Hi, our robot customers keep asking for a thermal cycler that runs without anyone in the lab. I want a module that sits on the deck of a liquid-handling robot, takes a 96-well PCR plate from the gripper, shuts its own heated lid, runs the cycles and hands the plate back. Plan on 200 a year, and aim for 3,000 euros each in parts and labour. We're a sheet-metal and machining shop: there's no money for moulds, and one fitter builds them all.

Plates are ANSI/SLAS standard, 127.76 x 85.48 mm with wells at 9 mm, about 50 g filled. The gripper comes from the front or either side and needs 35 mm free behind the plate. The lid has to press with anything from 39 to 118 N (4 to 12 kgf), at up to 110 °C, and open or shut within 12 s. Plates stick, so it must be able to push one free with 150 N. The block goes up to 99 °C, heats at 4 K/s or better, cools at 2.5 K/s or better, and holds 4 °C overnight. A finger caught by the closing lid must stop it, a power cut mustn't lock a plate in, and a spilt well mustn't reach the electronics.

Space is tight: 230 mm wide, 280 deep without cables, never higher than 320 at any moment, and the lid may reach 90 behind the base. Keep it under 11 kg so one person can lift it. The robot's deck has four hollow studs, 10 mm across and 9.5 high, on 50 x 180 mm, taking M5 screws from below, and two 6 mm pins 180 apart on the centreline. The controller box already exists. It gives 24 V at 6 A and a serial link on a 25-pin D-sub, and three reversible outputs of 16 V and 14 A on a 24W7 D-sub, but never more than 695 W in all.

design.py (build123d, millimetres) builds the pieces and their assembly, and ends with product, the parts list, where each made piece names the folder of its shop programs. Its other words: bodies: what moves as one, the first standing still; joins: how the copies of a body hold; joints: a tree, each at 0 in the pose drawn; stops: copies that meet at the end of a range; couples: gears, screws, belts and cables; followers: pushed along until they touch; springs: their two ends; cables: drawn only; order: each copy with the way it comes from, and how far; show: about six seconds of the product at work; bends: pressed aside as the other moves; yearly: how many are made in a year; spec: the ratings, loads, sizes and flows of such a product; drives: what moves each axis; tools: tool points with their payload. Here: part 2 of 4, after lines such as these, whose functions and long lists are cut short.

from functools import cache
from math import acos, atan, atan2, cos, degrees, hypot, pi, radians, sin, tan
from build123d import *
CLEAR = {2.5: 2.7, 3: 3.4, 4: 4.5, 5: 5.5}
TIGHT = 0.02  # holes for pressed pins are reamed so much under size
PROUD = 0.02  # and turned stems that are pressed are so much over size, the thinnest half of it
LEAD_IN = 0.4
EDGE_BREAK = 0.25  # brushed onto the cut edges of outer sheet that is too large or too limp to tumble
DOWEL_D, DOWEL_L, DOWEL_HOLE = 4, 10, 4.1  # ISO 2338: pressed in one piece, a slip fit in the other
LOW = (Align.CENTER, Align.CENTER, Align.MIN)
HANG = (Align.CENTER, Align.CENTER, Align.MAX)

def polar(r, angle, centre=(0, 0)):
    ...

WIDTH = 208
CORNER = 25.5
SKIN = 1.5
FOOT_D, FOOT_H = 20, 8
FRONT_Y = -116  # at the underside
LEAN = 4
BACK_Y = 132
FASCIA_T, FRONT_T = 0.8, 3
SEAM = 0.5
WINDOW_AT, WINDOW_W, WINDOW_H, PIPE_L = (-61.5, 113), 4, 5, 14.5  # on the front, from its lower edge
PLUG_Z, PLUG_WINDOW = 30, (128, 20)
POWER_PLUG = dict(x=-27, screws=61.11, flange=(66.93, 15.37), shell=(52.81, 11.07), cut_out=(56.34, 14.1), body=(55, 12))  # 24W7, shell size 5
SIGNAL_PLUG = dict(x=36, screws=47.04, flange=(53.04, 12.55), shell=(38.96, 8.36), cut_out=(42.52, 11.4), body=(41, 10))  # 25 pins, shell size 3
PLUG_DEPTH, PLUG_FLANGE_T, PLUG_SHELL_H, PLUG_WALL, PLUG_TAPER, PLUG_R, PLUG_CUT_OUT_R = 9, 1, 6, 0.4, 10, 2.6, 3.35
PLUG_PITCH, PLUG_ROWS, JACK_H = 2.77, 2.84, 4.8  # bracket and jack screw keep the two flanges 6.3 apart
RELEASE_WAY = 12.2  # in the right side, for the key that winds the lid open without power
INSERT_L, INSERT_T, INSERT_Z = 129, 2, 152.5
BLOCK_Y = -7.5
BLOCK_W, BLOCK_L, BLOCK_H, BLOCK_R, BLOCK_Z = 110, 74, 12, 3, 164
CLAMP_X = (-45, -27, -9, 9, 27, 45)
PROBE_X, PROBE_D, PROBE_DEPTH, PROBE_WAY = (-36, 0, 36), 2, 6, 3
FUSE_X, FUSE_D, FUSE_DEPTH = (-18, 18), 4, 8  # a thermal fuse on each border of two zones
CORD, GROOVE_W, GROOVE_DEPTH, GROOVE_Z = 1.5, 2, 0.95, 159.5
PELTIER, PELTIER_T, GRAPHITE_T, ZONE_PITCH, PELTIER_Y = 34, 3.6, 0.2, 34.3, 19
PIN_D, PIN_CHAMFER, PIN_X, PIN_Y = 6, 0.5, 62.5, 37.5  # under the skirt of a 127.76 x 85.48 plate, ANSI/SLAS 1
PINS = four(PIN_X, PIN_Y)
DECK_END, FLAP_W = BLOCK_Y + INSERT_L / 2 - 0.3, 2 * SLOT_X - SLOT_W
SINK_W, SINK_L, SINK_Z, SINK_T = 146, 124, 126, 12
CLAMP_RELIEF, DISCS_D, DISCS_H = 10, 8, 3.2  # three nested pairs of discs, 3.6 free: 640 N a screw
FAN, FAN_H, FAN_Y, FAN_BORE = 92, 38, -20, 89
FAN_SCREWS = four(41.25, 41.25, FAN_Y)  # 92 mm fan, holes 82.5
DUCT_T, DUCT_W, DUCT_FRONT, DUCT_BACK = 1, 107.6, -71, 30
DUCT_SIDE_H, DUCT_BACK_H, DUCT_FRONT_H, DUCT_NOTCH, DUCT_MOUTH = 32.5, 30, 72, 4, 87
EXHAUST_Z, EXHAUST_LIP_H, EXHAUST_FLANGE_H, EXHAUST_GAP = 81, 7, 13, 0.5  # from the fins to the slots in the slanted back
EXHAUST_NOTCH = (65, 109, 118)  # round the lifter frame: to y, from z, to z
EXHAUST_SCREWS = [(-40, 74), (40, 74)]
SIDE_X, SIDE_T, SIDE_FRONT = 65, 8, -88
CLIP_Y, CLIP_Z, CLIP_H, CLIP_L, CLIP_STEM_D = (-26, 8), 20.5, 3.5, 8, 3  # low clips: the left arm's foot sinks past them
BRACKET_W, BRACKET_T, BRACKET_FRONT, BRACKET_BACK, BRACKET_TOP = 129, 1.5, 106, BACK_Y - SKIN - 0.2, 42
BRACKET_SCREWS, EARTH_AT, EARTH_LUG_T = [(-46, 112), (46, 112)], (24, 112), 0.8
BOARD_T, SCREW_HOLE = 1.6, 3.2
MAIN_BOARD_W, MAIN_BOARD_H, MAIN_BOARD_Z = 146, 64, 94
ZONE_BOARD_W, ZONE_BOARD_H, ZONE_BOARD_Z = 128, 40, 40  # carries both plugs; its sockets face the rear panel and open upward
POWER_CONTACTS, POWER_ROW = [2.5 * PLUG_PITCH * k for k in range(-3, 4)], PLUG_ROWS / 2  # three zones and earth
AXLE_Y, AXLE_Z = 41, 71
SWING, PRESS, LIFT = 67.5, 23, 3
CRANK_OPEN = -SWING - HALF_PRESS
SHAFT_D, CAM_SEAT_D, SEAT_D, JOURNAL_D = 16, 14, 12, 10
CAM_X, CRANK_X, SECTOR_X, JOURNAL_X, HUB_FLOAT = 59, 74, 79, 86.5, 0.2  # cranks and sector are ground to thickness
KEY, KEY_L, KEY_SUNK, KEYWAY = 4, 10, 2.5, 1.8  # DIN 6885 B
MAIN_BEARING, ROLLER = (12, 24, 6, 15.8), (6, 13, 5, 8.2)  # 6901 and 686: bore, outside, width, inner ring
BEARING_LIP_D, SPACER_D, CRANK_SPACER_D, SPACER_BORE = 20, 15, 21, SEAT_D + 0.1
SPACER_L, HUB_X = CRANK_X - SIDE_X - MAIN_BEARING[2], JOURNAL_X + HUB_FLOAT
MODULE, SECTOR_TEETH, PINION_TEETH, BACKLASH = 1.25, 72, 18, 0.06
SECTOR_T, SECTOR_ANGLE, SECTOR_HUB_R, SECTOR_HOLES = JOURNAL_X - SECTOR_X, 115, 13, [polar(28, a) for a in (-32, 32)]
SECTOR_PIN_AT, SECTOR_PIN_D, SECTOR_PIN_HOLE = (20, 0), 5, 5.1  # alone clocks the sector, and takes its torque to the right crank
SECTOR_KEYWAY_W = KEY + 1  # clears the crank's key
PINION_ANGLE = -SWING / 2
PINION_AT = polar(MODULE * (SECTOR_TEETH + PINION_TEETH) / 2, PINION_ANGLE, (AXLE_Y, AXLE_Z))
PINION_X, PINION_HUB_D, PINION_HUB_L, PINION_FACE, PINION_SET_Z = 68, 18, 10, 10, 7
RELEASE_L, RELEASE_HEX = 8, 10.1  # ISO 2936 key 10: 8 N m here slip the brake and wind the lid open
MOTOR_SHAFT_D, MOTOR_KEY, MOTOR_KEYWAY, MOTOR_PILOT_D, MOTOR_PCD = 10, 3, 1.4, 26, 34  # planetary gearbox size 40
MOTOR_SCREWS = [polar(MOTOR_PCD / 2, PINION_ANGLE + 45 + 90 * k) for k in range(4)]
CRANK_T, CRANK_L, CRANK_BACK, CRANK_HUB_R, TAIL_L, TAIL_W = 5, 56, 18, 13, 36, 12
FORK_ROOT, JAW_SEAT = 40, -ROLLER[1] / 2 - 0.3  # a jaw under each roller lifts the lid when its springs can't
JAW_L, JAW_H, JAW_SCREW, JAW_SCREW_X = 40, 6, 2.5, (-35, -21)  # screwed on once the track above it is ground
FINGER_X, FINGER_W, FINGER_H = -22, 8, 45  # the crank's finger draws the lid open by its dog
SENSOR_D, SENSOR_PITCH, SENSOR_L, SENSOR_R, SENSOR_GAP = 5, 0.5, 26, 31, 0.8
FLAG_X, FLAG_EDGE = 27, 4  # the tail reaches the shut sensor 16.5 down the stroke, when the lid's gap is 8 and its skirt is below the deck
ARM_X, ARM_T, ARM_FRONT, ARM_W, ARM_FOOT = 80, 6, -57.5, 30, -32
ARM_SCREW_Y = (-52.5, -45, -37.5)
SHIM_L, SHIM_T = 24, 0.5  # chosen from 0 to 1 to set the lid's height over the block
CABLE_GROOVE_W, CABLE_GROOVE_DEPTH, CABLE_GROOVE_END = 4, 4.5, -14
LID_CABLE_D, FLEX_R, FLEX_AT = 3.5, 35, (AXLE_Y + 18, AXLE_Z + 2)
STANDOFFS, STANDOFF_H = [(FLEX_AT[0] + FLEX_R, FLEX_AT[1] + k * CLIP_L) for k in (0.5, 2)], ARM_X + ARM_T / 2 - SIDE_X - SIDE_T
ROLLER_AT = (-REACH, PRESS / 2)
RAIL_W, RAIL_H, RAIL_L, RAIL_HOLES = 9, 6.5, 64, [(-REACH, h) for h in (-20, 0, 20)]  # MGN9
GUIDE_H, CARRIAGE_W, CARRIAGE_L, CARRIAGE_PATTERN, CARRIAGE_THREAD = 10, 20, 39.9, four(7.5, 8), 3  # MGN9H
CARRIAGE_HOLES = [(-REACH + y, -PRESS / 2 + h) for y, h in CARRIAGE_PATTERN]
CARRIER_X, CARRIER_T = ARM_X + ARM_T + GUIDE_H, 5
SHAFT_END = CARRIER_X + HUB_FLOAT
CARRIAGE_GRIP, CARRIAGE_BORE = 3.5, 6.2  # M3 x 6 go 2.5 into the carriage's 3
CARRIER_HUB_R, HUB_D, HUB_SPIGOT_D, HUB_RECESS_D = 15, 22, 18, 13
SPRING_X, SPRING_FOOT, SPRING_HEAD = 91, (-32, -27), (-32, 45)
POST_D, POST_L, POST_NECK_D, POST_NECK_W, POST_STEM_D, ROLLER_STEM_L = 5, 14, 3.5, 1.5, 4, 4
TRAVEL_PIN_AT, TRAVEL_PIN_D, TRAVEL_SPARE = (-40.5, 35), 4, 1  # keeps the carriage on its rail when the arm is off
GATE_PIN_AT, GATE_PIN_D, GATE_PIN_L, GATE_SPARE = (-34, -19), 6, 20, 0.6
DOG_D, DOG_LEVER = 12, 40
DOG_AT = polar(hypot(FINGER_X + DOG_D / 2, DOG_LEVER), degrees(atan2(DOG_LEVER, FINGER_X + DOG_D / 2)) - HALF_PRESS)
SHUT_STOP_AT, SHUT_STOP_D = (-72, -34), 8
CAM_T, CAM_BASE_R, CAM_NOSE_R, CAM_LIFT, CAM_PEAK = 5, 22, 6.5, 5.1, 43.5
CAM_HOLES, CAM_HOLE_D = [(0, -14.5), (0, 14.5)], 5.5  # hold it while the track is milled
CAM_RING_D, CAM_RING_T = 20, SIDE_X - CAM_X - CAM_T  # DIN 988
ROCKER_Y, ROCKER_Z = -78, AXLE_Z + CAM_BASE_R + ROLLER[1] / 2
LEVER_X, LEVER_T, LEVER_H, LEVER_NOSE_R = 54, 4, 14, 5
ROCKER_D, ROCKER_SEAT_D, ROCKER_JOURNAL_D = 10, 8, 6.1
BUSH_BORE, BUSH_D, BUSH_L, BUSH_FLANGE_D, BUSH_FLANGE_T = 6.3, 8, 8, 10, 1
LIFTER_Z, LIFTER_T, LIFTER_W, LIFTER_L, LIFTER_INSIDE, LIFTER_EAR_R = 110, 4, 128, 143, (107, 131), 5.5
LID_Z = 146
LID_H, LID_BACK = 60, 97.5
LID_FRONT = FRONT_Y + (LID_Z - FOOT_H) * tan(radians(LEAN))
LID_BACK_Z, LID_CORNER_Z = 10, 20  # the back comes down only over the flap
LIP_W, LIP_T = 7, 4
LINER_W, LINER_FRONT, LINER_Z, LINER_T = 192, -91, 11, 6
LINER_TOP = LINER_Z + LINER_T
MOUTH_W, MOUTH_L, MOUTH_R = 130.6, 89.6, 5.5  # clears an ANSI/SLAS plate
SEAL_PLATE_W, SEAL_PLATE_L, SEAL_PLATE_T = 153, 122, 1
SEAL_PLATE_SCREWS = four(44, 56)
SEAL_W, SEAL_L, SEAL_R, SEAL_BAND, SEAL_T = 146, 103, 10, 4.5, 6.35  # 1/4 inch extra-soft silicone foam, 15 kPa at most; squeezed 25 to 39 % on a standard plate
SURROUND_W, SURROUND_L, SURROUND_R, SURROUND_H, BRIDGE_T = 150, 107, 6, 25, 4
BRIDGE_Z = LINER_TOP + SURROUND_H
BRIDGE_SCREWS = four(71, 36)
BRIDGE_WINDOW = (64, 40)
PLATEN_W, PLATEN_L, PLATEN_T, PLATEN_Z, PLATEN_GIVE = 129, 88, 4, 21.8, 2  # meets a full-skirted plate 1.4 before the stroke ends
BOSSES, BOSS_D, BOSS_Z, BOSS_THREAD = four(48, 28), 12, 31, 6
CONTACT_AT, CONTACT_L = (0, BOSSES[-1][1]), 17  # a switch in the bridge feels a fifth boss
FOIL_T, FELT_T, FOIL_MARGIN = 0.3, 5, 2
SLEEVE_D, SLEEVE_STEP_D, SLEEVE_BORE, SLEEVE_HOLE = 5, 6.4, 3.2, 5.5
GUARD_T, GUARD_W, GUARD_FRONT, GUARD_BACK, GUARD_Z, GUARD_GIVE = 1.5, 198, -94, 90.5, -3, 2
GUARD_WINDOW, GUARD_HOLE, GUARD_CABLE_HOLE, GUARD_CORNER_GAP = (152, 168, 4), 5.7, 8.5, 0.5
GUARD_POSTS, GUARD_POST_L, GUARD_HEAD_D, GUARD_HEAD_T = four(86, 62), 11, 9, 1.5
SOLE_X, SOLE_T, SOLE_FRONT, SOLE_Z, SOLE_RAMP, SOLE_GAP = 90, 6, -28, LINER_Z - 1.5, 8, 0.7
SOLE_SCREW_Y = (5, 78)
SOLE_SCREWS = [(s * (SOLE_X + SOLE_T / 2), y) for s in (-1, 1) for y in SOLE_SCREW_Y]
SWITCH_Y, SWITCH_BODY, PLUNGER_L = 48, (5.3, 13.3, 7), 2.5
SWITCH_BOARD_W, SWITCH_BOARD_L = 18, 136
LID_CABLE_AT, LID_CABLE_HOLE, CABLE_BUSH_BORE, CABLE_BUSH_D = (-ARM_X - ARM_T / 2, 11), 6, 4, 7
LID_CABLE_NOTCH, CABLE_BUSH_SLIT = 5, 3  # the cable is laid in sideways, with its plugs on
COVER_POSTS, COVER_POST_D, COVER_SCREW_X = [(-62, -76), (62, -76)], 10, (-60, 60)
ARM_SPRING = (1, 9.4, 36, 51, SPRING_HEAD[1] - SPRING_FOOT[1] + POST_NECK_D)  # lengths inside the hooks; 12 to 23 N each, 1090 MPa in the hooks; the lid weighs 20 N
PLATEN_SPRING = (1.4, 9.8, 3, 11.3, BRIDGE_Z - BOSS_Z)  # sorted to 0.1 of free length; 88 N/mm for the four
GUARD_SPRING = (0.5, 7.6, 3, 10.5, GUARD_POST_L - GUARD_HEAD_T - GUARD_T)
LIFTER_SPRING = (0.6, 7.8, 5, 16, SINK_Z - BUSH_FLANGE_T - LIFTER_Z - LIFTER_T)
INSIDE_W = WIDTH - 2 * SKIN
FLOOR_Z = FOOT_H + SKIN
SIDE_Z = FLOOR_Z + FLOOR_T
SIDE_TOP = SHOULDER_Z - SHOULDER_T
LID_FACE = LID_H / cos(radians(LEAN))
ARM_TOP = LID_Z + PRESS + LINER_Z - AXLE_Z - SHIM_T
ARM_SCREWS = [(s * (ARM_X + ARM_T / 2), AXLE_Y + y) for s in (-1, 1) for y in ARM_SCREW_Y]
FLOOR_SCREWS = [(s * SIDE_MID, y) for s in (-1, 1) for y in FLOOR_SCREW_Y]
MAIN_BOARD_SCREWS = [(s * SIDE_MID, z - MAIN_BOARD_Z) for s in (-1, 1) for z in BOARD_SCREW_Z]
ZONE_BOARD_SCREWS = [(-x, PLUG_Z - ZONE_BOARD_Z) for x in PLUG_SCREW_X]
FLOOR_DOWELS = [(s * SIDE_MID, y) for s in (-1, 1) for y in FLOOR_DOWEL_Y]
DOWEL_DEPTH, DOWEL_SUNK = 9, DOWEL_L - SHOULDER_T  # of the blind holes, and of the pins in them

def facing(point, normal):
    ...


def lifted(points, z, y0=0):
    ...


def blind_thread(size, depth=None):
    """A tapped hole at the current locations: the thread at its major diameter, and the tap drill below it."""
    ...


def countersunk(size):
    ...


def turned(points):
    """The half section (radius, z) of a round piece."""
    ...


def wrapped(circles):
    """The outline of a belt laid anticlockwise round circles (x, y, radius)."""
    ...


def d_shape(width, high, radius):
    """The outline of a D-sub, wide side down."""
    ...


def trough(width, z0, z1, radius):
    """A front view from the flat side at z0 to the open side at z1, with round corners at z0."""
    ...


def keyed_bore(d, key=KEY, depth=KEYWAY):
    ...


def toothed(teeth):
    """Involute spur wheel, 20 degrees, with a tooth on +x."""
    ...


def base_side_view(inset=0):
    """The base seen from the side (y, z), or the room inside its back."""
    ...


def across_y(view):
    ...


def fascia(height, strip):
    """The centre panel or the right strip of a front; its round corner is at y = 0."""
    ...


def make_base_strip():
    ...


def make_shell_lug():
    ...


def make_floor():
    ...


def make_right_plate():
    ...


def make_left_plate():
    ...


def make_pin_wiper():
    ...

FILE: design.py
def make_duct():
    t, half = DUCT_T, DUCT_W / 2
    length, middle = DUCT_BACK - DUCT_FRONT, (DUCT_BACK + DUCT_FRONT) / 2
    with BuildPart() as duct:
        with BuildSketch(Plane.XZ.offset(-middle)):
            add(trough(DUCT_W, 0, DUCT_SIDE_H, 2 * t))
            add(trough(DUCT_W - 2 * t, t, DUCT_SIDE_H, t), mode=Mode.SUBTRACT)
        extrude(amount=length / 2 - 2 * t, both=True)
        with BuildSketch(Plane.YZ):
            with Locations((middle, 0)):
                add(trough(length, 0, DUCT_FRONT_H, 2 * t))
                add(trough(length - 2 * t, t, DUCT_FRONT_H, t), mode=Mode.SUBTRACT)
            with Locations((middle, DUCT_BACK_H)):
                Rectangle(length, DUCT_FRONT_H, align=Align.MIN, mode=Mode.SUBTRACT)
        extrude(amount=half - 2 * t, both=True)
        with Locations(*[(x, DUCT_FRONT, DUCT_FRONT_H) for x in PROBE_X + FUSE_X]):
            Box(DUCT_NOTCH, 4 * t, DUCT_NOTCH, align=HANG, mode=Mode.SUBTRACT)
        with Locations((0, FAN_Y)):
            Hole(DUCT_MOUTH / 2)
        with Locations(*FAN_SCREWS):
            Hole(CLEAR[4] / 2)
    return duct.part


EXHAUST_FRONT, EXHAUST_BACK = DUCT_BACK + EXHAUST_GAP, BACK_Y - SKIN


def exhaust_wall():
    """A side of the exhaust duct (y, z): a lip beside the fins, then up to the shoulder plate and back to the slant."""
    front, back, room = BLOCK_Y + SINK_L / 2 + 2 * EXHAUST_GAP, EXHAUST_BACK - 2 * DUCT_T, Plane.YZ.to_local_coords(base_side_view(SKIN + EXHAUST_GAP))
    lip, top, (notch, low, high) = EXHAUST_Z + EXHAUST_LIP_H, SIDE_TOP - EXHAUST_GAP, EXHAUST_NOTCH
    with BuildSketch() as wall:
        Polygon((EXHAUST_FRONT, EXHAUST_Z), (back, EXHAUST_Z), (back, top), (front, top), (front, high), (notch, high), (notch, low), (front, low), (front, lip),
                (EXHAUST_FRONT, lip), align=None)
        add(room, mode=Mode.INTERSECT)
    return wall.sketch


def make_exhaust_duct():
    t, length, wall = DUCT_T, EXHAUST_BACK - EXHAUST_FRONT, exhaust_wall()
    foot = EXHAUST_Z + t - EXHAUST_FLANGE_H
    with BuildPart() as duct:
        with BuildSketch(Plane.XZ):
            add(trough(DUCT_W, EXHAUST_Z, SIDE_TOP, 2 * t))
            add(trough(DUCT_W - 2 * t, EXHAUST_Z + t, SIDE_TOP, t), mode=Mode.SUBTRACT)
        extrude(amount=-EXHAUST_BACK)
        extrude(Plane.YZ * wall, DUCT_W, both=True, mode=Mode.INTERSECT)
        with BuildSketch(Plane.YZ):
            with Locations((EXHAUST_FRONT, 0)):
                add(trough(2 * length, EXHAUST_Z + t, foot, 2 * t))
                add(trough(2 * (length - t), EXHAUST_Z, foot, t), mode=Mode.SUBTRACT)
                Rectangle(length, SIDE_TOP, align=(Align.MAX, Align.MIN), mode=Mode.SUBTRACT)
        extrude(amount=DUCT_W / 2 - 2 * t, both=True)
        with Locations(*[facing((x, EXHAUST_BACK, z), (0, 1, 0)) for x, z in EXHAUST_SCREWS]):
            Cylinder(CLEAR[3] / 2, t, align=HANG, mode=Mode.SUBTRACT)
    return duct.part


# ================================================================ lid drive
KEY_X = [s * x for s in (-1, 1) for x in (SIDE_X - (KEY_L + KEY) / 2 - 0.7, CRANK_X + KEY_L / 2 + 0.2)]


def key_floor(x):
    return (CAM_SEAT_D if abs(x) < SIDE_X else SEAT_D) / 2 - KEY_SUNK


def cross_shaft_half():
    seat, journal = SEAT_D / 2, JOURNAL_D / 2
    return [(SHAFT_D / 2, CAM_X), (CAM_SEAT_D / 2, CAM_X), (CAM_SEAT_D / 2, SIDE_X - 0.3), (CAM_SEAT_D / 2 - 0.3, SIDE_X), (seat, SIDE_X),
            (seat, JOURNAL_X - 0.5), (seat - 0.5, JOURNAL_X), (journal, JOURNAL_X), (journal, SHAFT_END - 0.4), (journal - 0.4, SHAFT_END)]


def make_cross_shaft():
    half = cross_shaft_half()
    with BuildPart() as shaft:
        revolve(turned([(0, -SHAFT_END), *[(r, -z) for r, z in half[::-1]], *half, (0, SHAFT_END)]), Axis.Z)
        for x in KEY_X:
            with BuildSketch(Plane.YZ.offset(key_floor(x))):
                with Locations((0, x)):
                    SlotCenterToCenter(KEY_L, KEY, rotation=90)
            extrude(amount=SHAFT_D, mode=Mode.SUBTRACT)
        with Locations(*[facing((0, 0, s * SHAFT_END), (0, 0, s)) for s in (-1, 1)]):
            blind_thread(6)
    return shaft.part


def make_crank():
    edge, bore = ROLLER[1] / 2, keyed_bore(SEAT_D)
    with BuildPart() as crank:
        with BuildSketch() as outline:
            Polygon((0, JAW_SEAT), (0, CRANK_BACK), (FINGER_X, CRANK_BACK), (FINGER_X, FINGER_H), (FINGER_X - FINGER_W, FINGER_H), (-CRANK_L, edge + 7),
                    (-CRANK_L, edge), (-FORK_ROOT, edge), (-FORK_ROOT, JAW_SEAT), align=None)
            Polygon((0, 0), (CRANK_HUB_R, 0), (CRANK_HUB_R, TAIL_W / 2), (0, CRANK_BACK), align=None)
            Circle(CRANK_HUB_R)
            Polygon((0, -TAIL_W / 2), (TAIL_L, -TAIL_W / 2), (TAIL_L, FLAG_EDGE), (FLAG_X, FLAG_EDGE), (FLAG_X - 3, TAIL_W / 2), (0, TAIL_W / 2), align=None)
            fillet([v for v in outline.vertices() if hypot(v.X, v.Y) > CRANK_BACK - 1], 1.5)
            add(bore, mode=Mode.SUBTRACT)
        extrude(amount=CRANK_T)
        with Locations(SECTOR_PIN_AT):
            Hole(SECTOR_PIN_HOLE / 2)
        with Locations(*[facing((x, JAW_SEAT, CRANK_T / 2), (0, -1, 0)) for x in JAW_SCREW_X]):
            blind_thread(JAW_SCREW)
    return crank.part


def make_crank_jaw():
    with BuildPart() as jaw:
        with Locations((-CRANK_L, JAW_SEAT)):
            Box(JAW_L, JAW_H, CRANK_T, align=(Align.MIN, Align.MAX, Align.MIN))
        with Locations(*[facing((x, JAW_SEAT, CRANK_T / 2), (0, 1, 0)) for x in JAW_SCREW_X]):
            Hole(CLEAR[JAW_SCREW] / 2)
    return jaw.part


def sector_blank(radius):
    with BuildSketch() as blank:
        Polygon((0, 0), polar(2 * radius, -SECTOR_ANGLE / 2), polar(2 * radius, SECTOR_ANGLE / 2), align=None)
        Circle(radius, mode=Mode.INTERSECT)
        Circle(SECTOR_HUB_R)
        fillet([v for v in blank.vertices() if abs(hypot(v.X, v.Y) - SECTOR_HUB_R) < 0.01 and v.X > 0], 8)
        with Locations(*SECTOR_HOLES):
            Circle(5, mode=Mode.SUBTRACT)
    return blank.sketch


def make_sector():
    with BuildPart() as sector:
        extrude(sector_blank(MODULE * (SECTOR_TEETH / 2 + 1) + 1), SECTOR_T, dir=(0, 0, 1))
        extrude(toothed(SECTOR_TEETH), SECTOR_T, dir=(0, 0, 1), mode=Mode.INTERSECT)
        extrude(keyed_bore(SEAT_D, SECTOR_KEYWAY_W), SECTOR_T, dir=(0, 0, 1), mode=Mode.SUBTRACT)
        with Locations(SECTOR_PIN_AT):
            Hole((SECTOR_PIN_D - TIGHT) / 2)
    return sector.part


PINION_L = PINION_HUB_L + PINION_FACE + RELEASE_L


def make_pinion():
    with BuildPart() as pinion:
        Cylinder(PINION_HUB_D / 2, PINION_L, align=LOW)
        extrude(Plane.XY.offset(PINION_HUB_L) * toothed(PINION_TEETH), PINION_FACE, dir=(0, 0, 1))
        extrude(keyed_bore(MOTOR_SHAFT_D, MOTOR_KEY, MOTOR_KEYWAY), PINION_L, dir=(0, 0, 1), mode=Mode.SUBTRACT)
        hex_socket(RELEASE_HEX, PINION_L, RELEASE_L)
        with Locations(facing((-PINION_HUB_D / 2, 0, PINION_SET_Z), (-1, 0, 0))):
            Cylinder(3 / 2, PINION_HUB_D / 2, align=HANG, mode=Mode.SUBTRACT)
    return pinion.part


def make_cam():
    nose = polar(CAM_BASE_R + CAM_LIFT - CAM_NOSE_R, 90 - CAM_PEAK - CRANK_OPEN)
    with BuildPart() as cam:
        extrude(wrapped([(0, 0, CAM_BASE_R), (*nose, CAM_NOSE_R)]), CAM_T, dir=(0, 0, 1))
        extrude(keyed_bore(CAM_SEAT_D), CAM_T, dir=(0, 0, 1), mode=Mode.SUBTRACT)
        with Locations(*CAM_HOLES):
            Hole(CAM_HOLE_D / 2)
    return cam.part


def ring(outside, bore, length):
    with BuildPart() as piece:
        Cylinder(outside / 2, length, align=LOW)
        Hole(bore / 2)
    return piece.part


def make_bearing_spacer():
    return ring(SPACER_D, SPACER_BORE, SPACER_L)


def make_crank_spacer():
    with BuildPart() as spacer:
        Cylinder(CRANK_SPACER_D / 2, SECTOR_T, align=LOW)
        extrude(keyed_bore(SPACER_BORE), SECTOR_T, dir=(0, 0, 1), mode=Mode.SUBTRACT)
    return spacer.part


def carrier(outer_z):
    slot_mid = (TRAVEL_PIN_AT[0], TRAVEL_PIN_AT[1] - PRESS / 2)
    toe = (SHUT_STOP_AT[0], SHUT_STOP_AT[1] + SHUT_STOP_D / 2 + 5)
    with BuildPart() as plate:
        extrude(wrapped([(*toe, 5), (-36, toe[1], 5), (0, 0, CARRIER_HUB_R), (*DOG_AT, 9), (*SPRING_HEAD, 6), (*TRAVEL_PIN_AT, 7.5)]), CARRIER_T, dir=(0, 0, 1))
        with BuildSketch():
            Circle(HUB_SPIGOT_D / 2)
            with Locations(slot_mid):
                SlotCenterToCenter(PRESS, TRAVEL_PIN_D + 2 * TRAVEL_SPARE, rotation=90)
            with Locations((-24, 0)):
                SlotOverall(32, 14, rotation=90)
            with Locations(SPRING_HEAD):
                Circle((POST_STEM_D - TIGHT) / 2)
        extrude(amount=CARRIER_T, mode=Mode.SUBTRACT)
        outer = (0, 0, 1 if outer_z else -1)
        with Locations(*[facing(p, outer) for p in lifted(CARRIAGE_HOLES, outer_z)]):
            CounterBoreHole(CLEAR[3] / 2, CARRIAGE_BORE / 2, CARRIER_T - CARRIAGE_GRIP)
        with Locations(facing((*DOG_AT, outer_z), outer)):
            countersunk(5)
    return plate.part


def make_left_carrier():
    return carrier(0)


def make_right_carrier():
    return carrier(CARRIER_T)


DOG_L = CARRIER_X - CRANK_X


def make_dog():
    with BuildPart() as dog:
        Cylinder(DOG_D / 2, DOG_L, align=HANG)
        chamfer(dog.edges().sort_by(Axis.Z)[0], LEAD_IN)
        blind_thread(5)
    return dog.part


def hub_section():
    length, bore, spigot = CARRIER_X - HUB_X, JOURNAL_D / 2 + 0.025, HUB_SPIGOT_D / 2 + 0.025
    return [(bore, 0), (HUB_D / 2, 0), (HUB_D / 2, length), (spigot, length), (spigot, length + CARRIER_T - 0.5), (spigot - 0.4, length + CARRIER_T),
            (HUB_RECESS_D / 2, length + CARRIER_T), (HUB_RECESS_D / 2, length), (bore, length)]


def make_carrier_hub():
    with BuildPart() as hub:
        revolve(turned(hub_section()), Axis.Z)
    return hub.part


ARM_PINS = [(ROLLER_AT, POST_D), (SPRING_FOOT, POST_STEM_D), (TRAVEL_PIN_AT, TRAVEL_PIN_D), (GATE_PIN_AT, GATE_PIN_D)]


def arm(inner_z):
    with BuildPart() as piece:
        with BuildSketch() as outline:
            with Locations((ARM_FRONT, ARM_FOOT)):
                Rectangle(ARM_W, ARM_TOP - ARM_FOOT, align=Align.MIN)
            fillet(outline.vertices().group_by(Axis.Y)[0], 4)
        extrude(amount=ARM_T)
        for at, d in ARM_PINS:
            with Locations(at):
                Hole((d - TIGHT) / 2)
        with Locations(*[facing(p, (0, 0, 1 if inner_z else -1)) for p in lifted(RAIL_HOLES, inner_z)]):
            countersunk(4)
        with Locations(*[facing((y, ARM_TOP, ARM_T / 2), (0, 1, 0)) for y in ARM_SCREW_Y]):
            blind_thread(3)
    return piece.part


def make_right_arm():
    return arm(0)


def make_left_arm():
    blank = arm(ARM_T)
    with BuildPart() as piece:
        add(blank)
        with BuildSketch(Plane.YZ.offset(ARM_FRONT + ARM_W)):
            with Locations((ARM_TOP, ARM_T / 2)):
                SlotOverall(2 * (ARM_TOP - CABLE_GROOVE_END), CABLE_GROOVE_W)  # for the lid cable
        extrude(amount=-CABLE_GROOVE_DEPTH, mode=Mode.SUBTRACT)
    return piece.part


def make_arm_shim():
    with BuildPart() as shim:
        with Locations((ARM_FRONT, 0)):
            Box(SHIM_L, ARM_T, SHIM_T, align=(Align.MIN, Align.CENTER, Align.MIN))
        with Locations(*[(y, 0) for y in ARM_SCREW_Y]):
            Hole(CLEAR[3] / 2)
    return shim.part


def roller_pin_section():
    stem, seat, collar = (POST_D + PROUD) / 2, (ROLLER[0] + 0.006) / 2, ROLLER[3] / 2 - 0.1
    end = 1 + ROLLER[2]
    return [(0, -ROLLER_STEM_L), (stem - 0.3, -ROLLER_STEM_L), (stem, 0.3 - ROLLER_STEM_L), (stem, 0), (collar, 0), (collar, 1), (seat, 1), (seat, end - 0.3), (seat - 0.3, end), (0, end)]


def make_roller_pin():
    with BuildPart() as pin:
        revolve(turned(roller_pin_section()), Axis.Z)
    return pin.part


POST_NECK_Z = CARRIER_X + CARRIER_T - SPRING_X

def spring_post_section():
    stem, r = (POST_STEM_D + PROUD / 2) / 2, POST_D / 2
    return [(0, 0), (stem - 0.3, 0), (stem, 0.3), (stem, CARRIER_T), (r, CARRIER_T), (r, POST_L), (0, POST_L)]


def make_spring_post():
    with BuildPart() as post:
        revolve(turned(spring_post_section()), Axis.Z)
        with BuildSketch(Plane.XZ):
            with Locations((POST_NECK_D / 2, POST_NECK_Z)):
                Rectangle(POST_D, POST_NECK_W, align=(Align.MIN, Align.CENTER))  # for the spring's hook
        revolve(axis=Axis.Z, mode=Mode.SUBTRACT)
    return post.part


# ================================================================ plate lifter
def make_rocker_lever():
    span, nose = AXLE_Y - ROCKER_Y, (BLOCK_Y - ROCKER_Y, LIFTER_Z - ROCKER_Z - LEVER_NOSE_R)
    with BuildPart() as lever:
        with BuildSketch() as outline:
            with Locations((span / 2, 0)):
                SlotCenterToCenter(span, LEVER_H)
            with Locations(nose):
                Circle(LEVER_NOSE_R)
            fillet([v for v in outline.vertices() if abs(v.X - nose[0]) < 2 * LEVER_NOSE_R and abs(v.Y - LEVER_H / 2) < 0.01], 4)
            Circle((ROCKER_SEAT_D - TIGHT) / 2, mode=Mode.SUBTRACT)
            with Locations((span, 0)):
                Circle((POST_D - TIGHT) / 2, mode=Mode.SUBTRACT)
        extrude(amount=LEVER_T)
    return lever.part


def rocker_shaft_half():
    seat, journal, shoulder, end = (ROCKER_SEAT_D + PROUD) / 2, ROCKER_JOURNAL_D / 2, SIDE_X - BUSH_FLANGE_T - 0.2, SIDE_X + SIDE_T
    return [(ROCKER_D / 2, LEVER_X), (seat, LEVER_X), (seat, shoulder - 0.5), (seat - 0.5, shoulder), (journal, shoulder), (journal, end - 0.5), (journal - 0.5, end)]


def make_rocker_shaft():
    half = rocker_shaft_half()
    with BuildPart() as shaft:
        revolve(turned([(0, -half[-1][1]), *[(r, -z) for r, z in half[::-1]], *half, (0, half[-1][1])]), Axis.Z)
    return shaft.part


def bush_section():
    bore, body = BUSH_BORE / 2, BUSH_D / 2 + 0.03
    return [(bore, -BUSH_FLANGE_T), (BUSH_FLANGE_D / 2, -BUSH_FLANGE_T), (BUSH_FLANGE_D / 2, 0), (body, 0), (body, BUSH_L - 0.4), (body - 0.3, BUSH_L), (bore, BUSH_L)]


def make_bush():
    with BuildPart() as bush:
        revolve(turned(bush_section()), Axis.Z)
    return bush.part


def make_lifter_frame():
    with BuildPart() as frame:
        with BuildSketch() as outline:
            RectangleRounded(LIFTER_W, LIFTER_L, 8)
            with Locations(*PINS):
                Circle(LIFTER_EAR_R)
            RectangleRounded(*LIFTER_INSIDE, 2, mode=Mode.SUBTRACT)
        extrude(amount=LIFTER_T)
        with Locations(*PINS):
            Hole(CLEAR[3] / 2)
    return frame.part


PIN_L = INSERT_Z - LIFTER_Z - LIFTER_T


def make_lift_pin():
    with BuildPart() as pin:
        Cylinder(PIN_D / 2, PIN_L, align=LOW)
        chamfer(pin.edges().sort_by(Axis.Z)[-1], PIN_CHAMFER)
        with Locations(facing((0, 0, 0), (0, 0, -1))):
            blind_thread(3)
    return pin.part


# ================================================================ lid
LID_SIDE_VIEW = [(LID_FRONT + FASCIA_T, 0), (LID_BACK, 0), (LID_BACK, LID_H), (LID_FRONT + FASCIA_T + LID_H * tan(radians(LEAN)), LID_H)]


def make_lid_shell():
    with BuildPart() as shell:
        extrude(across_y(trough(WIDTH, LID_H, 0, CORNER)), BACK_Y, both=True)
        extrude(across_y(trough(INSIDE_W, LID_H - SKIN, -1, CORNER - SKIN)), BACK_Y, both=True, mode=Mode.SUBTRACT)
        with BuildSketch(Plane.YZ):
            Polygon(*LID_SIDE_VIEW, align=None)
        extrude(amount=WIDTH, both=True, mode=Mode.INTERSECT)
    return shell.part


def make_lid_front():
    with BuildPart() as plate:
        extrude(trough(INSIDE_W, LID_FACE - SKIN, 0.2, CORNER - SKIN), FRONT_T, dir=(0, 0, 1))
    return plate.part


def make_lid_back():
    with BuildPart() as plate:
        with BuildSketch() as outline:
            add(trough(INSIDE_W, LID_H - SKIN, LID_CORNER_Z, CORNER - SKIN))
            add(trough(FLAP_W, LID_BACK_Z, LID_CORNER_Z, 2))
        extrude(outline.sketch, FRONT_T, dir=(0, 0, 1))
        with Locations(*[(x, LINER_Z + LINER_T / 2) for x in COVER_SCREW_X]):
            Hole(CLEAR[3] / 2)
    return plate.part


def make_lid_panel():
    with BuildPart() as panel:
        extrude(fascia(LID_FACE, False), FASCIA_T, dir=(0, 0, 1))
        chamfer(panel.edges().group_by(Axis.Z)[0], EDGE_BREAK)
    return panel.part


def make_lid_strip():
    with BuildPart() as strip:
        extrude(fascia(LID_FACE, True), FASCIA_T, dir=(0, 0, 1))
    return strip.part


def make_lid_lip():
    with BuildPart() as lip:
        Box(INSIDE_W - SEAM, LIP_W, LIP_T, align=(Align.CENTER, Align.MIN, Align.MIN))
    return lip.part


COVER_POST_L = LID_H - SKIN - LINER_TOP


def make_cover_post():
    with BuildPart() as post:
        Cylinder(COVER_POST_D / 2, COVER_POST_L, align=HANG)
        blind_thread(3)
    return post.part


def make_liner():
    back = LID_BACK - FRONT_T
    with BuildPart() as liner:
        with BuildSketch():
            with Locations((0, (LINER_FRONT + back) / 2)):
                RectangleRounded(LINER_W, back - LINER_FRONT, 2)
            with Locations((0, BLOCK_Y)):
                RectangleRounded(MOUTH_W + 1, MOUTH_L + 1, MOUTH_R, mode=Mode.SUBTRACT)
            with Locations(*[(s * (SOLE_X + SOLE_T), SOLE_FRONT - SOLE_GAP) for s in (-1, 1)]):
                RectangleRounded(2 * (SOLE_T + SOLE_GAP), 2 * back, 1, align=(Align.CENTER, Align.MIN), mode=Mode.SUBTRACT)  # for the soles
            with Locations(LID_CABLE_AT):
                Circle(LID_CABLE_HOLE / 2, mode=Mode.SUBTRACT)
                Rectangle(LINER_W, LID_CABLE_NOTCH, align=(Align.MAX, Align.CENTER), mode=Mode.SUBTRACT)
        extrude(amount=LINER_T)
        with Locations(*lifted(SEAL_PLATE_SCREWS + BRIDGE_SCREWS, 0, BLOCK_Y), *GUARD_POSTS):
            Hole(3 / 2)
        with Locations(*COVER_POSTS):
            Hole(CLEAR[3] / 2)
        with Locations(*lifted(ARM_SCREWS, LINER_T)):
            countersunk(3)
        with Locations(*[facing((x, back, LINER_T / 2), (0, 1, 0)) for x in COVER_SCREW_X]):
            blind_thread(3)
    return liner.part


def cable_bush_section():
    bore, spigot, end = CABLE_BUSH_BORE / 2, LID_CABLE_HOLE / 2 - 0.1, LINER_T + GUARD_POST_L - 0.1
    return [(bore, 0), (spigot, 0), (spigot, LINER_T), (CABLE_BUSH_D / 2, LINER_T), (CABLE_BUSH_D / 2, end), (bore, end)]


def make_cable_bush():  # shut in between liner and lid board
    with BuildPart() as bush:
        revolve(turned(cable_bush_section()), Axis.Z)
        Box(CABLE_BUSH_SLIT, CABLE_BUSH_D, LINER_T + GUARD_POST_L, align=(Align.CENTER, Align.MIN, Align.MIN), mode=Mode.SUBTRACT)
    return bush.part


def make_seal_plate():
    with BuildPart() as plate:
        with BuildSketch():
            RectangleRounded(SEAL_PLATE_W, SEAL_PLATE_L, 3)
            RectangleRounded(MOUTH_W, MOUTH_L, MOUTH_R, mode=Mode.SUBTRACT)
            with Locations(*SEAL_PLATE_SCREWS):
                Circle(CLEAR[3] / 2, mode=Mode.SUBTRACT)
        extrude(amount=SEAL_PLATE_T)
        chamfer(plate.edges().group_by(Axis.Z)[0], EDGE_BREAK)
    return plate.part


def make_lid_seal():
    with BuildPart() as seal:
        with BuildSketch():
            RectangleRounded(SEAL_W, SEAL_L, SEAL_R)
            RectangleRounded(SEAL_W - 2 * SEAL_BAND, SEAL_L - 2 * SEAL_BAND, SEAL_R - SEAL_BAND, mode=Mode.SUBTRACT)
        extrude(amount=SEAL_T)
    return seal.part


def make_surround():
    with BuildPart() as surround:
        with BuildSketch():
            RectangleRounded(SURROUND_W, SURROUND_L, SURROUND_R)
            RectangleRounded(MOUTH_W, MOUTH_L, MOUTH_R, mode=Mode.SUBTRACT)
        extrude(amount=SURROUND_H)
        with Locations(*BRIDGE_SCREWS):
            Hole(CLEAR[3] / 2)
    return surround.part


def make_bridge():
    with BuildPart() as bridge:
        with BuildSketch():
            RectangleRounded(SURROUND_W, SURROUND_L, SURROUND_R)
            RectangleRounded(*BRIDGE_WINDOW, 8, mode=Mode.SUBTRACT)
        extrude(amount=BRIDGE_T)
        with Locations(*BRIDGE_SCREWS):
            Hole(CLEAR[3] / 2)
        with Locations(*BOSSES):
            Hole(SLEEVE_HOLE / 2)
        with Locations(CONTACT_AT):
            Hole(SENSOR_D / 2)
    return bridge.part


def make_heated_plate():
    with BuildPart() as plate:
        with BuildSketch(Plane.XY.offset(PLATEN_Z)):
            RectangleRounded(PLATEN_W, PLATEN_L, MOUTH_R)
        extrude(amount=PLATEN_T)
        with Locations(*lifted(BOSSES + [CONTACT_AT], PLATEN_Z)):
            Cylinder(BOSS_D / 2, BOSS_Z - PLATEN_Z, align=LOW)
        with Locations(*lifted(BOSSES, BOSS_Z)):
            blind_thread(3, BOSS_THREAD)
    return plate.part


def platen_layer():
    with BuildSketch() as layer:
        RectangleRounded(PLATEN_W - 2 * FOIL_MARGIN, PLATEN_L - 2 * FOIL_MARGIN, 4)
        with Locations(*BOSSES, CONTACT_AT):
            Circle(BOSS_D / 2 + 1, mode=Mode.SUBTRACT)
    return layer.sketch


def make_insulation():
    with BuildPart() as pad:
        extrude(platen_layer(), FELT_T, dir=(0, 0, 1))
        Box(22, 12, FELT_T, align=LOW, mode=Mode.SUBTRACT)
    return pad.part


def platen_sleeve_section():
    step, end = BRIDGE_Z - PLATEN_GIVE - BOSS_Z, BRIDGE_Z + BRIDGE_T - BOSS_Z
    return [(SLEEVE_BORE / 2, 0), (SLEEVE_STEP_D / 2, 0), (SLEEVE_STEP_D / 2, step), (SLEEVE_D / 2, step), (SLEEVE_D / 2, end - 0.3), (SLEEVE_D / 2 - 0.3, end), (SLEEVE_BORE / 2, end)]


def make_platen_sleeve():
    with BuildPart() as sleeve:
        revolve(turned(platen_sleeve_section()), Axis.Z)
    return sleeve.part


def guard_sleeve_section():
    step = GUARD_POST_L - GUARD_T - GUARD_GIVE
    return [(SLEEVE_BORE / 2, 0), (GUARD_HEAD_D / 2, 0), (GUARD_HEAD_D / 2, GUARD_HEAD_T), (SLEEVE_STEP_D / 2, GUARD_HEAD_T), (SLEEVE_STEP_D / 2, step),
            (SLEEVE_D / 2, step), (SLEEVE_D / 2, GUARD_POST_L - 0.3), (SLEEVE_D / 2 - 0.3, GUARD_POST_L), (SLEEVE_BORE / 2, GUARD_POST_L)]


def make_guard_sleeve():
    with BuildPart() as sleeve:
        revolve(turned(guard_sleeve_section()), Axis.Z)
    return sleeve.part


def make_safety_frame():
    t, top, bend = GUARD_T, LINER_TOP + GUARD_T, 2 * GUARD_T
    with BuildPart() as frame:
        with BuildSketch(Plane.XZ.offset(-GUARD_BACK)):
            add(trough(GUARD_W, top, GUARD_Z, bend))
            add(trough(GUARD_W - 2 * t, LINER_TOP, GUARD_Z, t), mode=Mode.SUBTRACT)
        extrude(amount=GUARD_BACK - GUARD_FRONT - bend)
        with BuildSketch(Plane.YZ):
            add(trough(-2 * GUARD_FRONT, top, GUARD_Z, bend))
            add(trough(-2 * (GUARD_FRONT + t), LINER_TOP, GUARD_Z, t), mode=Mode.SUBTRACT)
            split(bisect_by=Plane.YZ, keep=Keep.BOTTOM)
        extrude(amount=GUARD_W / 2 - bend, both=True)
        with Locations((0, GUARD_FRONT, GUARD_Z)):
            Box(GUARD_W, t, top - bend - t - GUARD_Z, align=(Align.CENTER, Align.MIN, Align.MIN))
        with Locations(*[(s * (GUARD_W - t) / 2, GUARD_FRONT + t + GUARD_CORNER_GAP, GUARD_Z) for s in (-1, 1)]):
            Box(t, bend, top - bend - t - GUARD_Z, align=(Align.CENTER, Align.MIN, Align.MIN))
        with BuildSketch(Plane.XY.offset(LINER_TOP)):
            RectangleRounded(*GUARD_WINDOW)
            with Locations(*GUARD_POSTS):
                Circle(GUARD_HOLE / 2)
            with Locations(*SOLE_SCREWS):
                Circle(CLEAR[3] / 2)
            with Locations(LID_CABLE_AT):
                Circle(GUARD_CABLE_HOLE / 2)
                Rectangle(2 * GUARD_CABLE_HOLE, LID_CABLE_NOTCH, align=(Align.MIN, Align.CENTER))
        extrude(amount=t, mode=Mode.SUBTRACT)
    return frame.part


def make_frame_sole():  # x and y are the lid's y and z
    with BuildPart() as sole:
        with BuildSketch() as outline:
            Polygon((SOLE_FRONT, LINER_Z), (SOLE_FRONT + SOLE_RAMP, SOLE_Z), (LID_BACK, SOLE_Z), (LID_BACK, LINER_TOP), (SOLE_FRONT, LINER_TOP), align=None)
            fillet(outline.vertices().group_by(Axis.X)[-1], 2)
        extrude(amount=SOLE_T)
        with Locations(*[facing((y, LINER_TOP, SOLE_T / 2), (0, 1, 0)) for y in SOLE_SCREW_Y]):
            Hole(3 / 2)
    return sole.part


def spring(sizes):
    wire, outside, _, _, fitted = sizes
    return ring(outside, outside - 2 * wire, fitted)


def make_arm_spring():
    return spring(ARM_SPRING)


def make_platen_spring():
    return spring(PLATEN_SPRING)


def make_guard_spring():
    return spring(GUARD_SPRING)


def make_lifter_spring():
    return spring(LIFTER_SPRING)


# ================================================================ boards
LED_AT = (WINDOW_AT[0], FOOT_H + WINDOW_AT[1] * cos(radians(LEAN)) - 1 - MAIN_BOARD_Z)
SWITCH_BOARD_X = GUARD_POSTS[1][0]
SWITCH_BOARD_SCREWS = [(0, y) for x, y in GUARD_POSTS if x > 0]
SWITCH_BOARD_HOLE = (LID_CABLE_AT[0] + SWITCH_BOARD_X, LID_CABLE_AT[1])


def board(width, length, screws):
    with BuildPart() as bare:
        Box(width, length, BOARD_T, align=LOW)
        with Locations(*screws):
            Hole(SCREW_HOLE / 2)
    return bare.part


def make_main_board():
    return board(MAIN_BOARD_W, MAIN_BOARD_H, MAIN_BOARD_SCREWS)


def make_peltier_board():
    contacts = [(x - POWER_PLUG["x"], PLUG_Z + POWER_ROW - ZONE_BOARD_Z) for x in POWER_CONTACTS]
    return board(ZONE_BOARD_W, ZONE_BOARD_H, ZONE_BOARD_SCREWS + contacts)


def make_switch_board():
    return board(SWITCH_BOARD_W, SWITCH_BOARD_L, SWITCH_BOARD_SCREWS)


def make_lid_board():
    blank = make_switch_board()
    with BuildPart() as bare:
        add(blank)
        with BuildSketch():
            with Locations((SWITCH_BOARD_W / 2, SWITCH_BOARD_HOLE[1])):
                SlotCenterToCenter(SWITCH_BOARD_W - 2 * SWITCH_BOARD_HOLE[0], LID_CABLE_NOTCH)
        extrude(amount=BOARD_T, mode=Mode.SUBTRACT)
    return bare.part


# ================================================================ bought parts
def hex_socket(across, top, depth):
    with BuildSketch(Plane.XY.offset(top)) as socket:
        RegularPolygon(across / 2, 6, major_radius=False)
    extrude(socket.sketch, -depth, mode=Mode.SUBTRACT)


def shank(d, length):
    return [(0, -length), (0.38 * d, -length), (d / 2, 0.12 * d - length)]


@cache
def cap_screw(d, length):  # ISO 4762
    head = {2.5: 4.5, 3: 5.5, 4: 7}[d] / 2
    with BuildPart() as screw:
        revolve(turned([*shank(d, length), (d / 2, 0), (head, 0), (head, 0.9 * d), (0.9 * head, d), (0, d)]), Axis.Z)
        hex_socket({2.5: 2, 3: 2.5, 4: 3}[d], d, 0.55 * d)
    return screw.part


@cache
def button_screw(d, length):  # ISO 7380
    head, high = {3: 5.7, 4: 7.6, 6: 10.5}[d] / 2, 0.55 * d
    with BuildPart() as screw:
        with BuildSketch(Plane.XZ):
            with BuildLine():
                Polyline((0.45 * head, high), (0, high), *shank(d, length), (d / 2, 0), (head, 0), (head, 0.15 * high))
                ThreePointArc((head, 0.15 * high), (0.78 * head, 0.66 * high), (0.45 * head, high))
            make_face()
        revolve(axis=Axis.Z)
        hex_socket({3: 2, 4: 2.5, 6: 4}[d], high, 0.35 * d)
    return screw.part


@cache
def flat_screw(d, length):  # ISO 10642
    with BuildPart() as screw:
        revolve(turned([*shank(d, length), (d / 2, -0.62 * d), (1.12 * d, 0), (0, 0)]), Axis.Z)
        hex_socket({3: 2, 4: 2.5, 5: 3}[d], 0, 0.44 * d)
    return screw.part


def set_screw(d, length):  # ISO 4026
    with BuildPart() as screw:
        revolve(turned([*shank(d, length), (d / 2, 0), (0, 0)]), Axis.Z)
        hex_socket(d / 2, 0, d / 2)
    return screw.part


@cache
def nut(d, across, high):
    with BuildPart() as piece:
        with BuildSketch():
            RegularPolygon(across / 2, 6, major_radius=False)
            Circle(d / 2, mode=Mode.SUBTRACT)
        extrude(amount=high)
    return piece.part


@cache
def dowel(d, length):  # ISO 2338
    with BuildPart() as pin:
        Cylinder(d / 2, length, align=LOW)
        chamfer(pin.edges().filter_by(GeomType.CIRCLE), d / 10)
    return pin.part


def inner_ring(sizes):
    return ring(sizes[3], sizes[0], sizes[2])


def outer_ring(sizes):
    _, outside, width, inner = sizes
    lip, bore = outside / 2 - (outside - inner) / 5, inner / 2 + 0.05
    with BuildPart() as piece:
        revolve(turned([(bore, 0.3), (lip, 0.3), (lip, 0), (outside / 2, 0), (outside / 2, width), (lip, width), (lip, width - 0.3), (bore, width - 0.3)]), Axis.Z)
    return piece.part


def make_key():
    with BuildPart() as key:
        Box(KEY_L, KEY, KEY, align=LOW)
    return key.part


def make_foot():
    with BuildPart() as foot:
        Cone(0.42 * FOOT_D, FOOT_D / 2, FOOT_H, align=HANG)
    return foot.part


def cable_clip(high):
    with BuildPart() as clip:
        with BuildSketch(Plane.XZ):
            Rectangle(8, 1.2, align=(Align.CENTER, Align.MIN))
            Rectangle(2.5, high, align=(Align.CENTER, Align.MIN))
            with Locations((0, high)):
                Circle(2.8)
                Circle(LID_CABLE_D / 2, mode=Mode.SUBTRACT)
                Rectangle(2.4, 4, align=(Align.CENTER, Align.MIN), mode=Mode.SUBTRACT)
        extrude(amount=CLIP_L / 2, both=True)
        Cylinder((CLIP_STEM_D + 0.1) / 2, 4.5, align=HANG)  # ribbed
    return clip.part


def make_release_cap():
    bore = RELEASE_WAY / 2
    with BuildPart() as cap:
        revolve(turned([(0, 0.8), (bore + 0.8, 0.8), (bore + 1.5, 0), (bore, 0), (bore, -SKIN), (bore + 0.5, -SKIN), (bore - 0.5, -3), (bore - 1.5, -3), (bore - 1.5, 0), (0, 0)]), Axis.Z)
    return cap.part


def make_gearmotor():
    """Gearbox, stepper, brake and encoder, from the flange backward."""
    with BuildPart() as motor:
        Cylinder(MOTOR_PILOT_D / 2, 2, align=LOW)
        Cylinder(20, 52, align=HANG)
        with BuildSketch(Plane.XY.offset(-44)) as square:
            Rectangle(42, 42)
            chamfer(square.vertices(), 4)
        extrude(amount=-48)
        with Locations((0, 0, -92)):
            Cylinder(19, 22, align=HANG)
            Cylinder(15, 32, align=HANG)
        with Locations((0, 21, -84)):
            Box(16, 10, 8)  # keyed socket for motor and brake
        with Locations((0, 0, 2)):
            Cylinder(6.05, 16, align=HANG, mode=Mode.SUBTRACT)
        with Locations(*MOTOR_SCREWS):
            Cylinder(4 / 2, 8, align=HANG, mode=Mode.SUBTRACT)
    return motor.part


def make_gearmotor_shaft():
    with BuildPart() as shaft:
        with Locations((0, 0, PINION_X - SIDE_X)):
            Cylinder(6, 16.9, align=HANG)
            Cylinder(MOTOR_SHAFT_D / 2, PINION_HUB_L + PINION_FACE, align=LOW)
            with Locations((MOTOR_SHAFT_D / 2 + 1.2, 0, 1)):
                Box(MOTOR_KEY, MOTOR_KEY, 18, align=(Align.MAX, Align.CENTER, Align.MIN))
    return shaft.part


def make_rail():
    with BuildPart() as rail:
        Box(RAIL_W, RAIL_L, RAIL_H, align=LOW)
        with Locations((-RAIL_W / 2, 0, 4.5), (RAIL_W / 2, 0, 4.5)):
            Box(1.6, RAIL_L, 1.6, mode=Mode.SUBTRACT)
        with Locations(*[(0, h) for _, h in RAIL_HOLES]):
            Cylinder(4 / 2, 5.5, align=LOW, mode=Mode.SUBTRACT)
    return rail.part


def make_carriage():
    with BuildPart() as carriage:
        with Locations((0, 0, GUIDE_H)):
            Box(CARRIAGE_W, CARRIAGE_L, GUIDE_H - 2, align=HANG)
        Box(RAIL_W + 0.1, CARRIAGE_L, RAIL_H + 0.05, align=LOW, mode=Mode.SUBTRACT)
        with Locations((-RAIL_W / 2, 0, 4.5), (RAIL_W / 2, 0, 4.5)):
            Box(1.5, CARRIAGE_L, 1.5)
        with Locations(*lifted(CARRIAGE_PATTERN, GUIDE_H)):
            blind_thread(3, CARRIAGE_THREAD)
    return carriage.part


def make_fan():
    with BuildPart() as fan:
        with BuildSketch():
            RectangleRounded(FAN, FAN, 5)
            Circle(FAN_BORE / 2, mode=Mode.SUBTRACT)
            with Locations(*[(x, y - FAN_Y) for x, y in FAN_SCREWS]):
                Circle(CLEAR[4] / 2, mode=Mode.SUBTRACT)
        extrude(amount=FAN_H)
        with Locations((0, 0, FAN_H)):
            Cylinder(19, FAN_H - 3, align=HANG)
            Box(FAN_BORE + 1, 4, 3, align=HANG, rotation=(0, 0, 45))
            Box(FAN_BORE + 1, 4, 3, align=HANG, rotation=(0, 0, -45))
        with Locations((0, 0, FAN_H / 2 - 1)), PolarLocations(29, 7):
            Box(26, 28, 1.5, rotation=(50, 0, 0))
    return fan.part


def make_peltier():
    with BuildPart() as module:
        Box(PELTIER, PELTIER, PELTIER_T, align=LOW)
        with BuildSketch(Plane.XY.offset(0.8)):
            Rectangle(PELTIER, PELTIER)
            Rectangle(PELTIER - 1, PELTIER - 1, mode=Mode.SUBTRACT)
        extrude(amount=PELTIER_T - 1.6, mode=Mode.SUBTRACT)
    return module.part


def make_graphite():
    with BuildPart() as sheet:
        Box(2 * ZONE_PITCH + PELTIER, 2 * PELTIER_Y + PELTIER, GRAPHITE_T, align=LOW)
        with Locations(*[(x, 0) for x in CLAMP_X + PROBE_X + FUSE_X]):
            Hole(CLEAR[3] / 2)
    return sheet.part


def make_block_ring():
    with BuildPart() as o_ring:
        with BuildSketch() as path:
            RectangleRounded(BLOCK_W - 2 * GROOVE_DEPTH + CORD, BLOCK_L - 2 * GROOVE_DEPTH + CORD, BLOCK_R - GROOVE_DEPTH + CORD / 2)
        loop = path.sketch.wire()
        with BuildSketch(Plane(origin=loop @ 0, z_dir=loop % 0)) as cord:
            Circle(CORD / 2)
        sweep(cord.sketch, loop)
    return o_ring.part


def make_clamp_ring():
    with BuildPart() as o_ring:
        Torus(2, 0.5)
    return o_ring.part


def make_disc_springs():
    return ring(DISCS_D, 3.2, DISCS_H)


def make_earth_lug():
    with BuildPart() as lug:
        Cylinder(4, EARTH_LUG_T, align=LOW)
        Box(7, 4, EARTH_LUG_T, align=(Align.MAX, Align.CENTER, Align.MIN))
        with Locations((-9, 0, 2)):
            Cylinder(2, 7, rotation=(0, 90, 0))
        Hole(4.3 / 2)
    return lug.part


def make_thermistor():
    with BuildPart() as bead:
        Cylinder(PROBE_D / 2 - 0.05, PROBE_DEPTH, align=LOW)
    return bead.part


def make_block_fuse():
    with BuildPart() as fuse:
        Cylinder(FUSE_D / 2 - 0.05, FUSE_DEPTH, align=LOW)
    return fuse.part


def make_sink_cutout():
    with BuildPart() as cutout:
        with Locations((0, 3, 0)):
            Box(10, 16, 1.3, align=(Align.CENTER, Align.MAX, Align.MIN))
        with Locations((0, -4, 0)):
            Box(10, 9, 4.5, align=(Align.CENTER, Align.MAX, Align.MIN))
        Hole(CLEAR[3] / 2)
    return cutout.part


def make_heater_foil():
    with BuildPart() as foil:
        extrude(platen_layer(), FOIL_T, dir=(0, 0, 1))
        Box(20, 10, 4.5, align=LOW)  # thermistor and cut-out
    return foil.part


def make_limit_sensor():
    with BuildPart() as sensor:
        Cylinder(SENSOR_D / 2, SENSOR_L - 4, align=HANG)
        Cylinder(2, SENSOR_L, align=HANG)
    return sensor.part


def make_switch():
    with BuildPart() as switch:
        Box(*SWITCH_BODY, align=LOW)
        Cylinder(1.05, 4.5, align=LOW, mode=Mode.SUBTRACT)
    return switch.part


def make_contact_switch():
    with BuildPart() as switch:
        Cylinder(SENSOR_D / 2, CONTACT_L, align=LOW)
        Cylinder(1.05, 4.5, align=LOW, mode=Mode.SUBTRACT)
    return switch.part


def make_plunger():
    with BuildPart() as plunger:
        Cylinder(1, PLUNGER_L + 2, align=LOW)
        fillet(plunger.edges().sort_by(Axis.Z)[0], 0.5)
    return plunger.part


def d_sub(plug, contacts):
    """Flange on z = 0, shell and contacts (x, y, diameter) outside; the body and two tapped posts stand on the board below."""
    inside, outside = [d_shape(*[size + 2 * wall for size in plug["shell"]], PLUG_R + wall) for wall in (0, PLUG_WALL)]
    with BuildPart() as piece:
        with BuildSketch():
            RectangleRounded(*plug["flange"], 1.5)
        extrude(amount=PLUG_FLANGE_T)
        with BuildSketch():
            RectangleRounded(*plug["body"], 2)
            with GridLocations(plug["screws"], 0, 2, 1):
                Circle(2.6)
        extrude(amount=-PLUG_DEPTH)
        with GridLocations(plug["screws"], 0, 2, 1):
            Hole(3 / 2)
        with BuildSketch(Plane.XY.offset(PLUG_FLANGE_T)):
            add(outside)
            add(inside, mode=Mode.SUBTRACT)
            for x, y, d in contacts:
                with Locations((x, y)):
                    Circle(d / 2)
        extrude(amount=PLUG_SHELL_H)
    return piece.part


def contact_row(count, y):
    """In the order of their numbers."""
    return [(PLUG_PITCH * ((count - 1) / 2 - k), y) for k in range(count)]


SIGNAL_CONTACTS = contact_row(13, -PLUG_ROWS / 2) + contact_row(12, PLUG_ROWS / 2)
SPARE_CONTACTS = contact_row(17, -PLUG_ROWS)


def make_power_plug():
    return d_sub(POWER_PLUG, [(x, POWER_ROW, 3.6) for x in POWER_CONTACTS] + [(*at, 1) for at in SPARE_CONTACTS])


def make_signal_plug():
    return d_sub(SIGNAL_PLUG, [(*at, 1) for at in SIGNAL_CONTACTS])


def make_jack_screw():
    with BuildPart() as screw:
        with BuildSketch():
            RegularPolygon(2.4, 6, major_radius=False, rotation=30)
            Circle(1.4, mode=Mode.SUBTRACT)
        extrude(amount=JACK_H)
        Cylinder(3 / 2, 6, align=HANG)
    return screw.part


# ================================================================ places
AXLE = Pos(0, AXLE_Y, AXLE_Z)
ARMS = AXLE * Rot(-SWING, 0, 0)
CRANKS = AXLE * Rot(CRANK_OPEN, 0, 0)
PINION = Pos(0, *PINION_AT) * Rot(PINION_ANGLE + 180 + 180 / PINION_TEETH + (PINION_ANGLE - CRANK_OPEN) * SECTOR_TEETH / PINION_TEETH, 0, 0)
ROCKER = Pos(0, ROCKER_Y, ROCKER_Z)
BLOCK = Pos(0, BLOCK_Y, 0)
LID = ARMS * Pos(0, -AXLE_Y, LID_Z + PRESS - AXLE_Z)
HEATER = LID * BLOCK
BASE_FRONT = Pos(0, FRONT_Y, FOOT_H) * Rot(90 - LEAN, 0, 0)
LID_FRONT_FACE = LID * Pos(0, LID_FRONT, 0) * Rot(90 - LEAN, 0, 0)
BACK = Pos(0, BACK_Y, 0) * Rot(-90, 0, 0) * Rot(0, 0, 180)
MAIN_BOARD = Pos(0, SIDE_FRONT, MAIN_BOARD_Z) * Rot(90, 0, 0)
PLUGS = BACK * Pos(0, PLUG_Z, BRACKET_BACK - BRACKET_T - PLUG_FLANGE_T - BACK_Y)
ZONE_BOARD = PLUGS * Pos(0, ZONE_BOARD_Z - PLUG_Z, -PLUG_DEPTH - BOARD_T)
SWITCH_BOARDS = [LID * Pos(s * SWITCH_BOARD_X, 0, LINER_TOP + GUARD_POST_L) for s in (-1, 1)]
SWITCHES = [(s * SWITCH_BOARD_X, y) for s in (-1, 1) for y in (-SWITCH_Y, SWITCH_Y)]
OVER = Rot(180, 0, 0)
SIDES = (-1, 1)


def flat(side, x, thickness):
    """A plate across the axle, with its inner face at x."""
    return Plane.YZ.offset(x if side > 0 else -x - thickness).location


def outward(side, x, at=(0, 0)):
    return Location((side * x, *at), (0, 90 * side, 0))


def inward(side, x, at=(0, 0)):
    return Location((side * x, *at), (0, -90 * side, 0))


def point(place, *xyz):
    return list((place * Pos(*xyz)).position)


if __name__ == "__main__":
    base_strip, lid_strip, lug, foot, key = make_base_strip(), make_lid_strip(), make_shell_lug(), make_foot(), make_key()
    crank, cam, dog, hub, lever, bush = make_crank(), make_cam(), make_dog(), make_carrier_hub(), make_rocker_lever(), make_bush()
    spacer, roller_pin, spring_post, rail, carriage = make_bearing_spacer(), make_roller_pin(), make_spring_post(), make_rail(), make_carriage()
    main_inner, main_outer, roller_inner, roller_outer = inner_ring(MAIN_BEARING), outer_ring(MAIN_BEARING), inner_ring(ROLLER), outer_ring(ROLLER)
    peltier, graphite, discs, thermistor, block_fuse = make_peltier(), make_graphite(), make_disc_springs(), make_thermistor(), make_block_fuse()

    lift_pin, sensor, jack_screw, cover_post = make_lift_pin(), make_limit_sensor(), make_jack_screw(), make_cover_post()
    platen_sleeve, guard_sleeve, switch, plunger = make_platen_sleeve(), make_guard_sleeve(), make_switch(), make_plunger()
    arm_spring, platen_spring, guard_spring, lifter_spring = make_arm_spring(), make_platen_spring(), make_guard_spring(), make_lifter_spring()
    small_washer, fan_washer, end_washer, clip = ring(7, 3.2, 0.5), ring(9, 4.3, 0.8), ring(12, 6.4, 1.6), cable_clip(CLIP_H)
    locating_pin, contact_switch, crank_jaw, frame_sole, standoff = dowel(DOWEL_D, DOWEL_L), make_contact_switch(), make_crank_jaw(), make_frame_sole(), cable_clip(STANDOFF_H)
    arm_shim, pin_wiper, clamp_ring, cam_ring = make_arm_shim(), make_pin_wiper(), make_clamp_ring(), ring(CAM_RING_D, CAM_SEAT_D + 0.1, CAM_RING_T)
    arm_rollers = [ARMS * inward(s, ARM_X, ROLLER_AT) for s in SIDES]
    cam_rollers = [outward(s, LEVER_X + LEVER_T, (AXLE_Y, ROCKER_Z)) for s in SIDES]
    lid_fascia = LID_FRONT_FACE * Pos(0, LID_FACE, 0)
    assembly = Compound(children=[
        Pos(0, 0, FLOOR_Z) * make_floor(),  # Floor-1
        flat(-1, SIDE_X, SIDE_T) * make_left_plate(),  # Left plate-1
        flat(1, SIDE_X, SIDE_T) * make_right_plate(),  # Right plate-1
        *[Pos(x, y, FLOOR_Z) * OVER * flat_screw(4, 12) for x, y in FLOOR_SCREWS],  # Floor screw
        *[Pos(x, y, SIDE_Z + DOWEL_SUNK) * OVER * locating_pin for x, y in FLOOR_DOWELS],  # Dowel
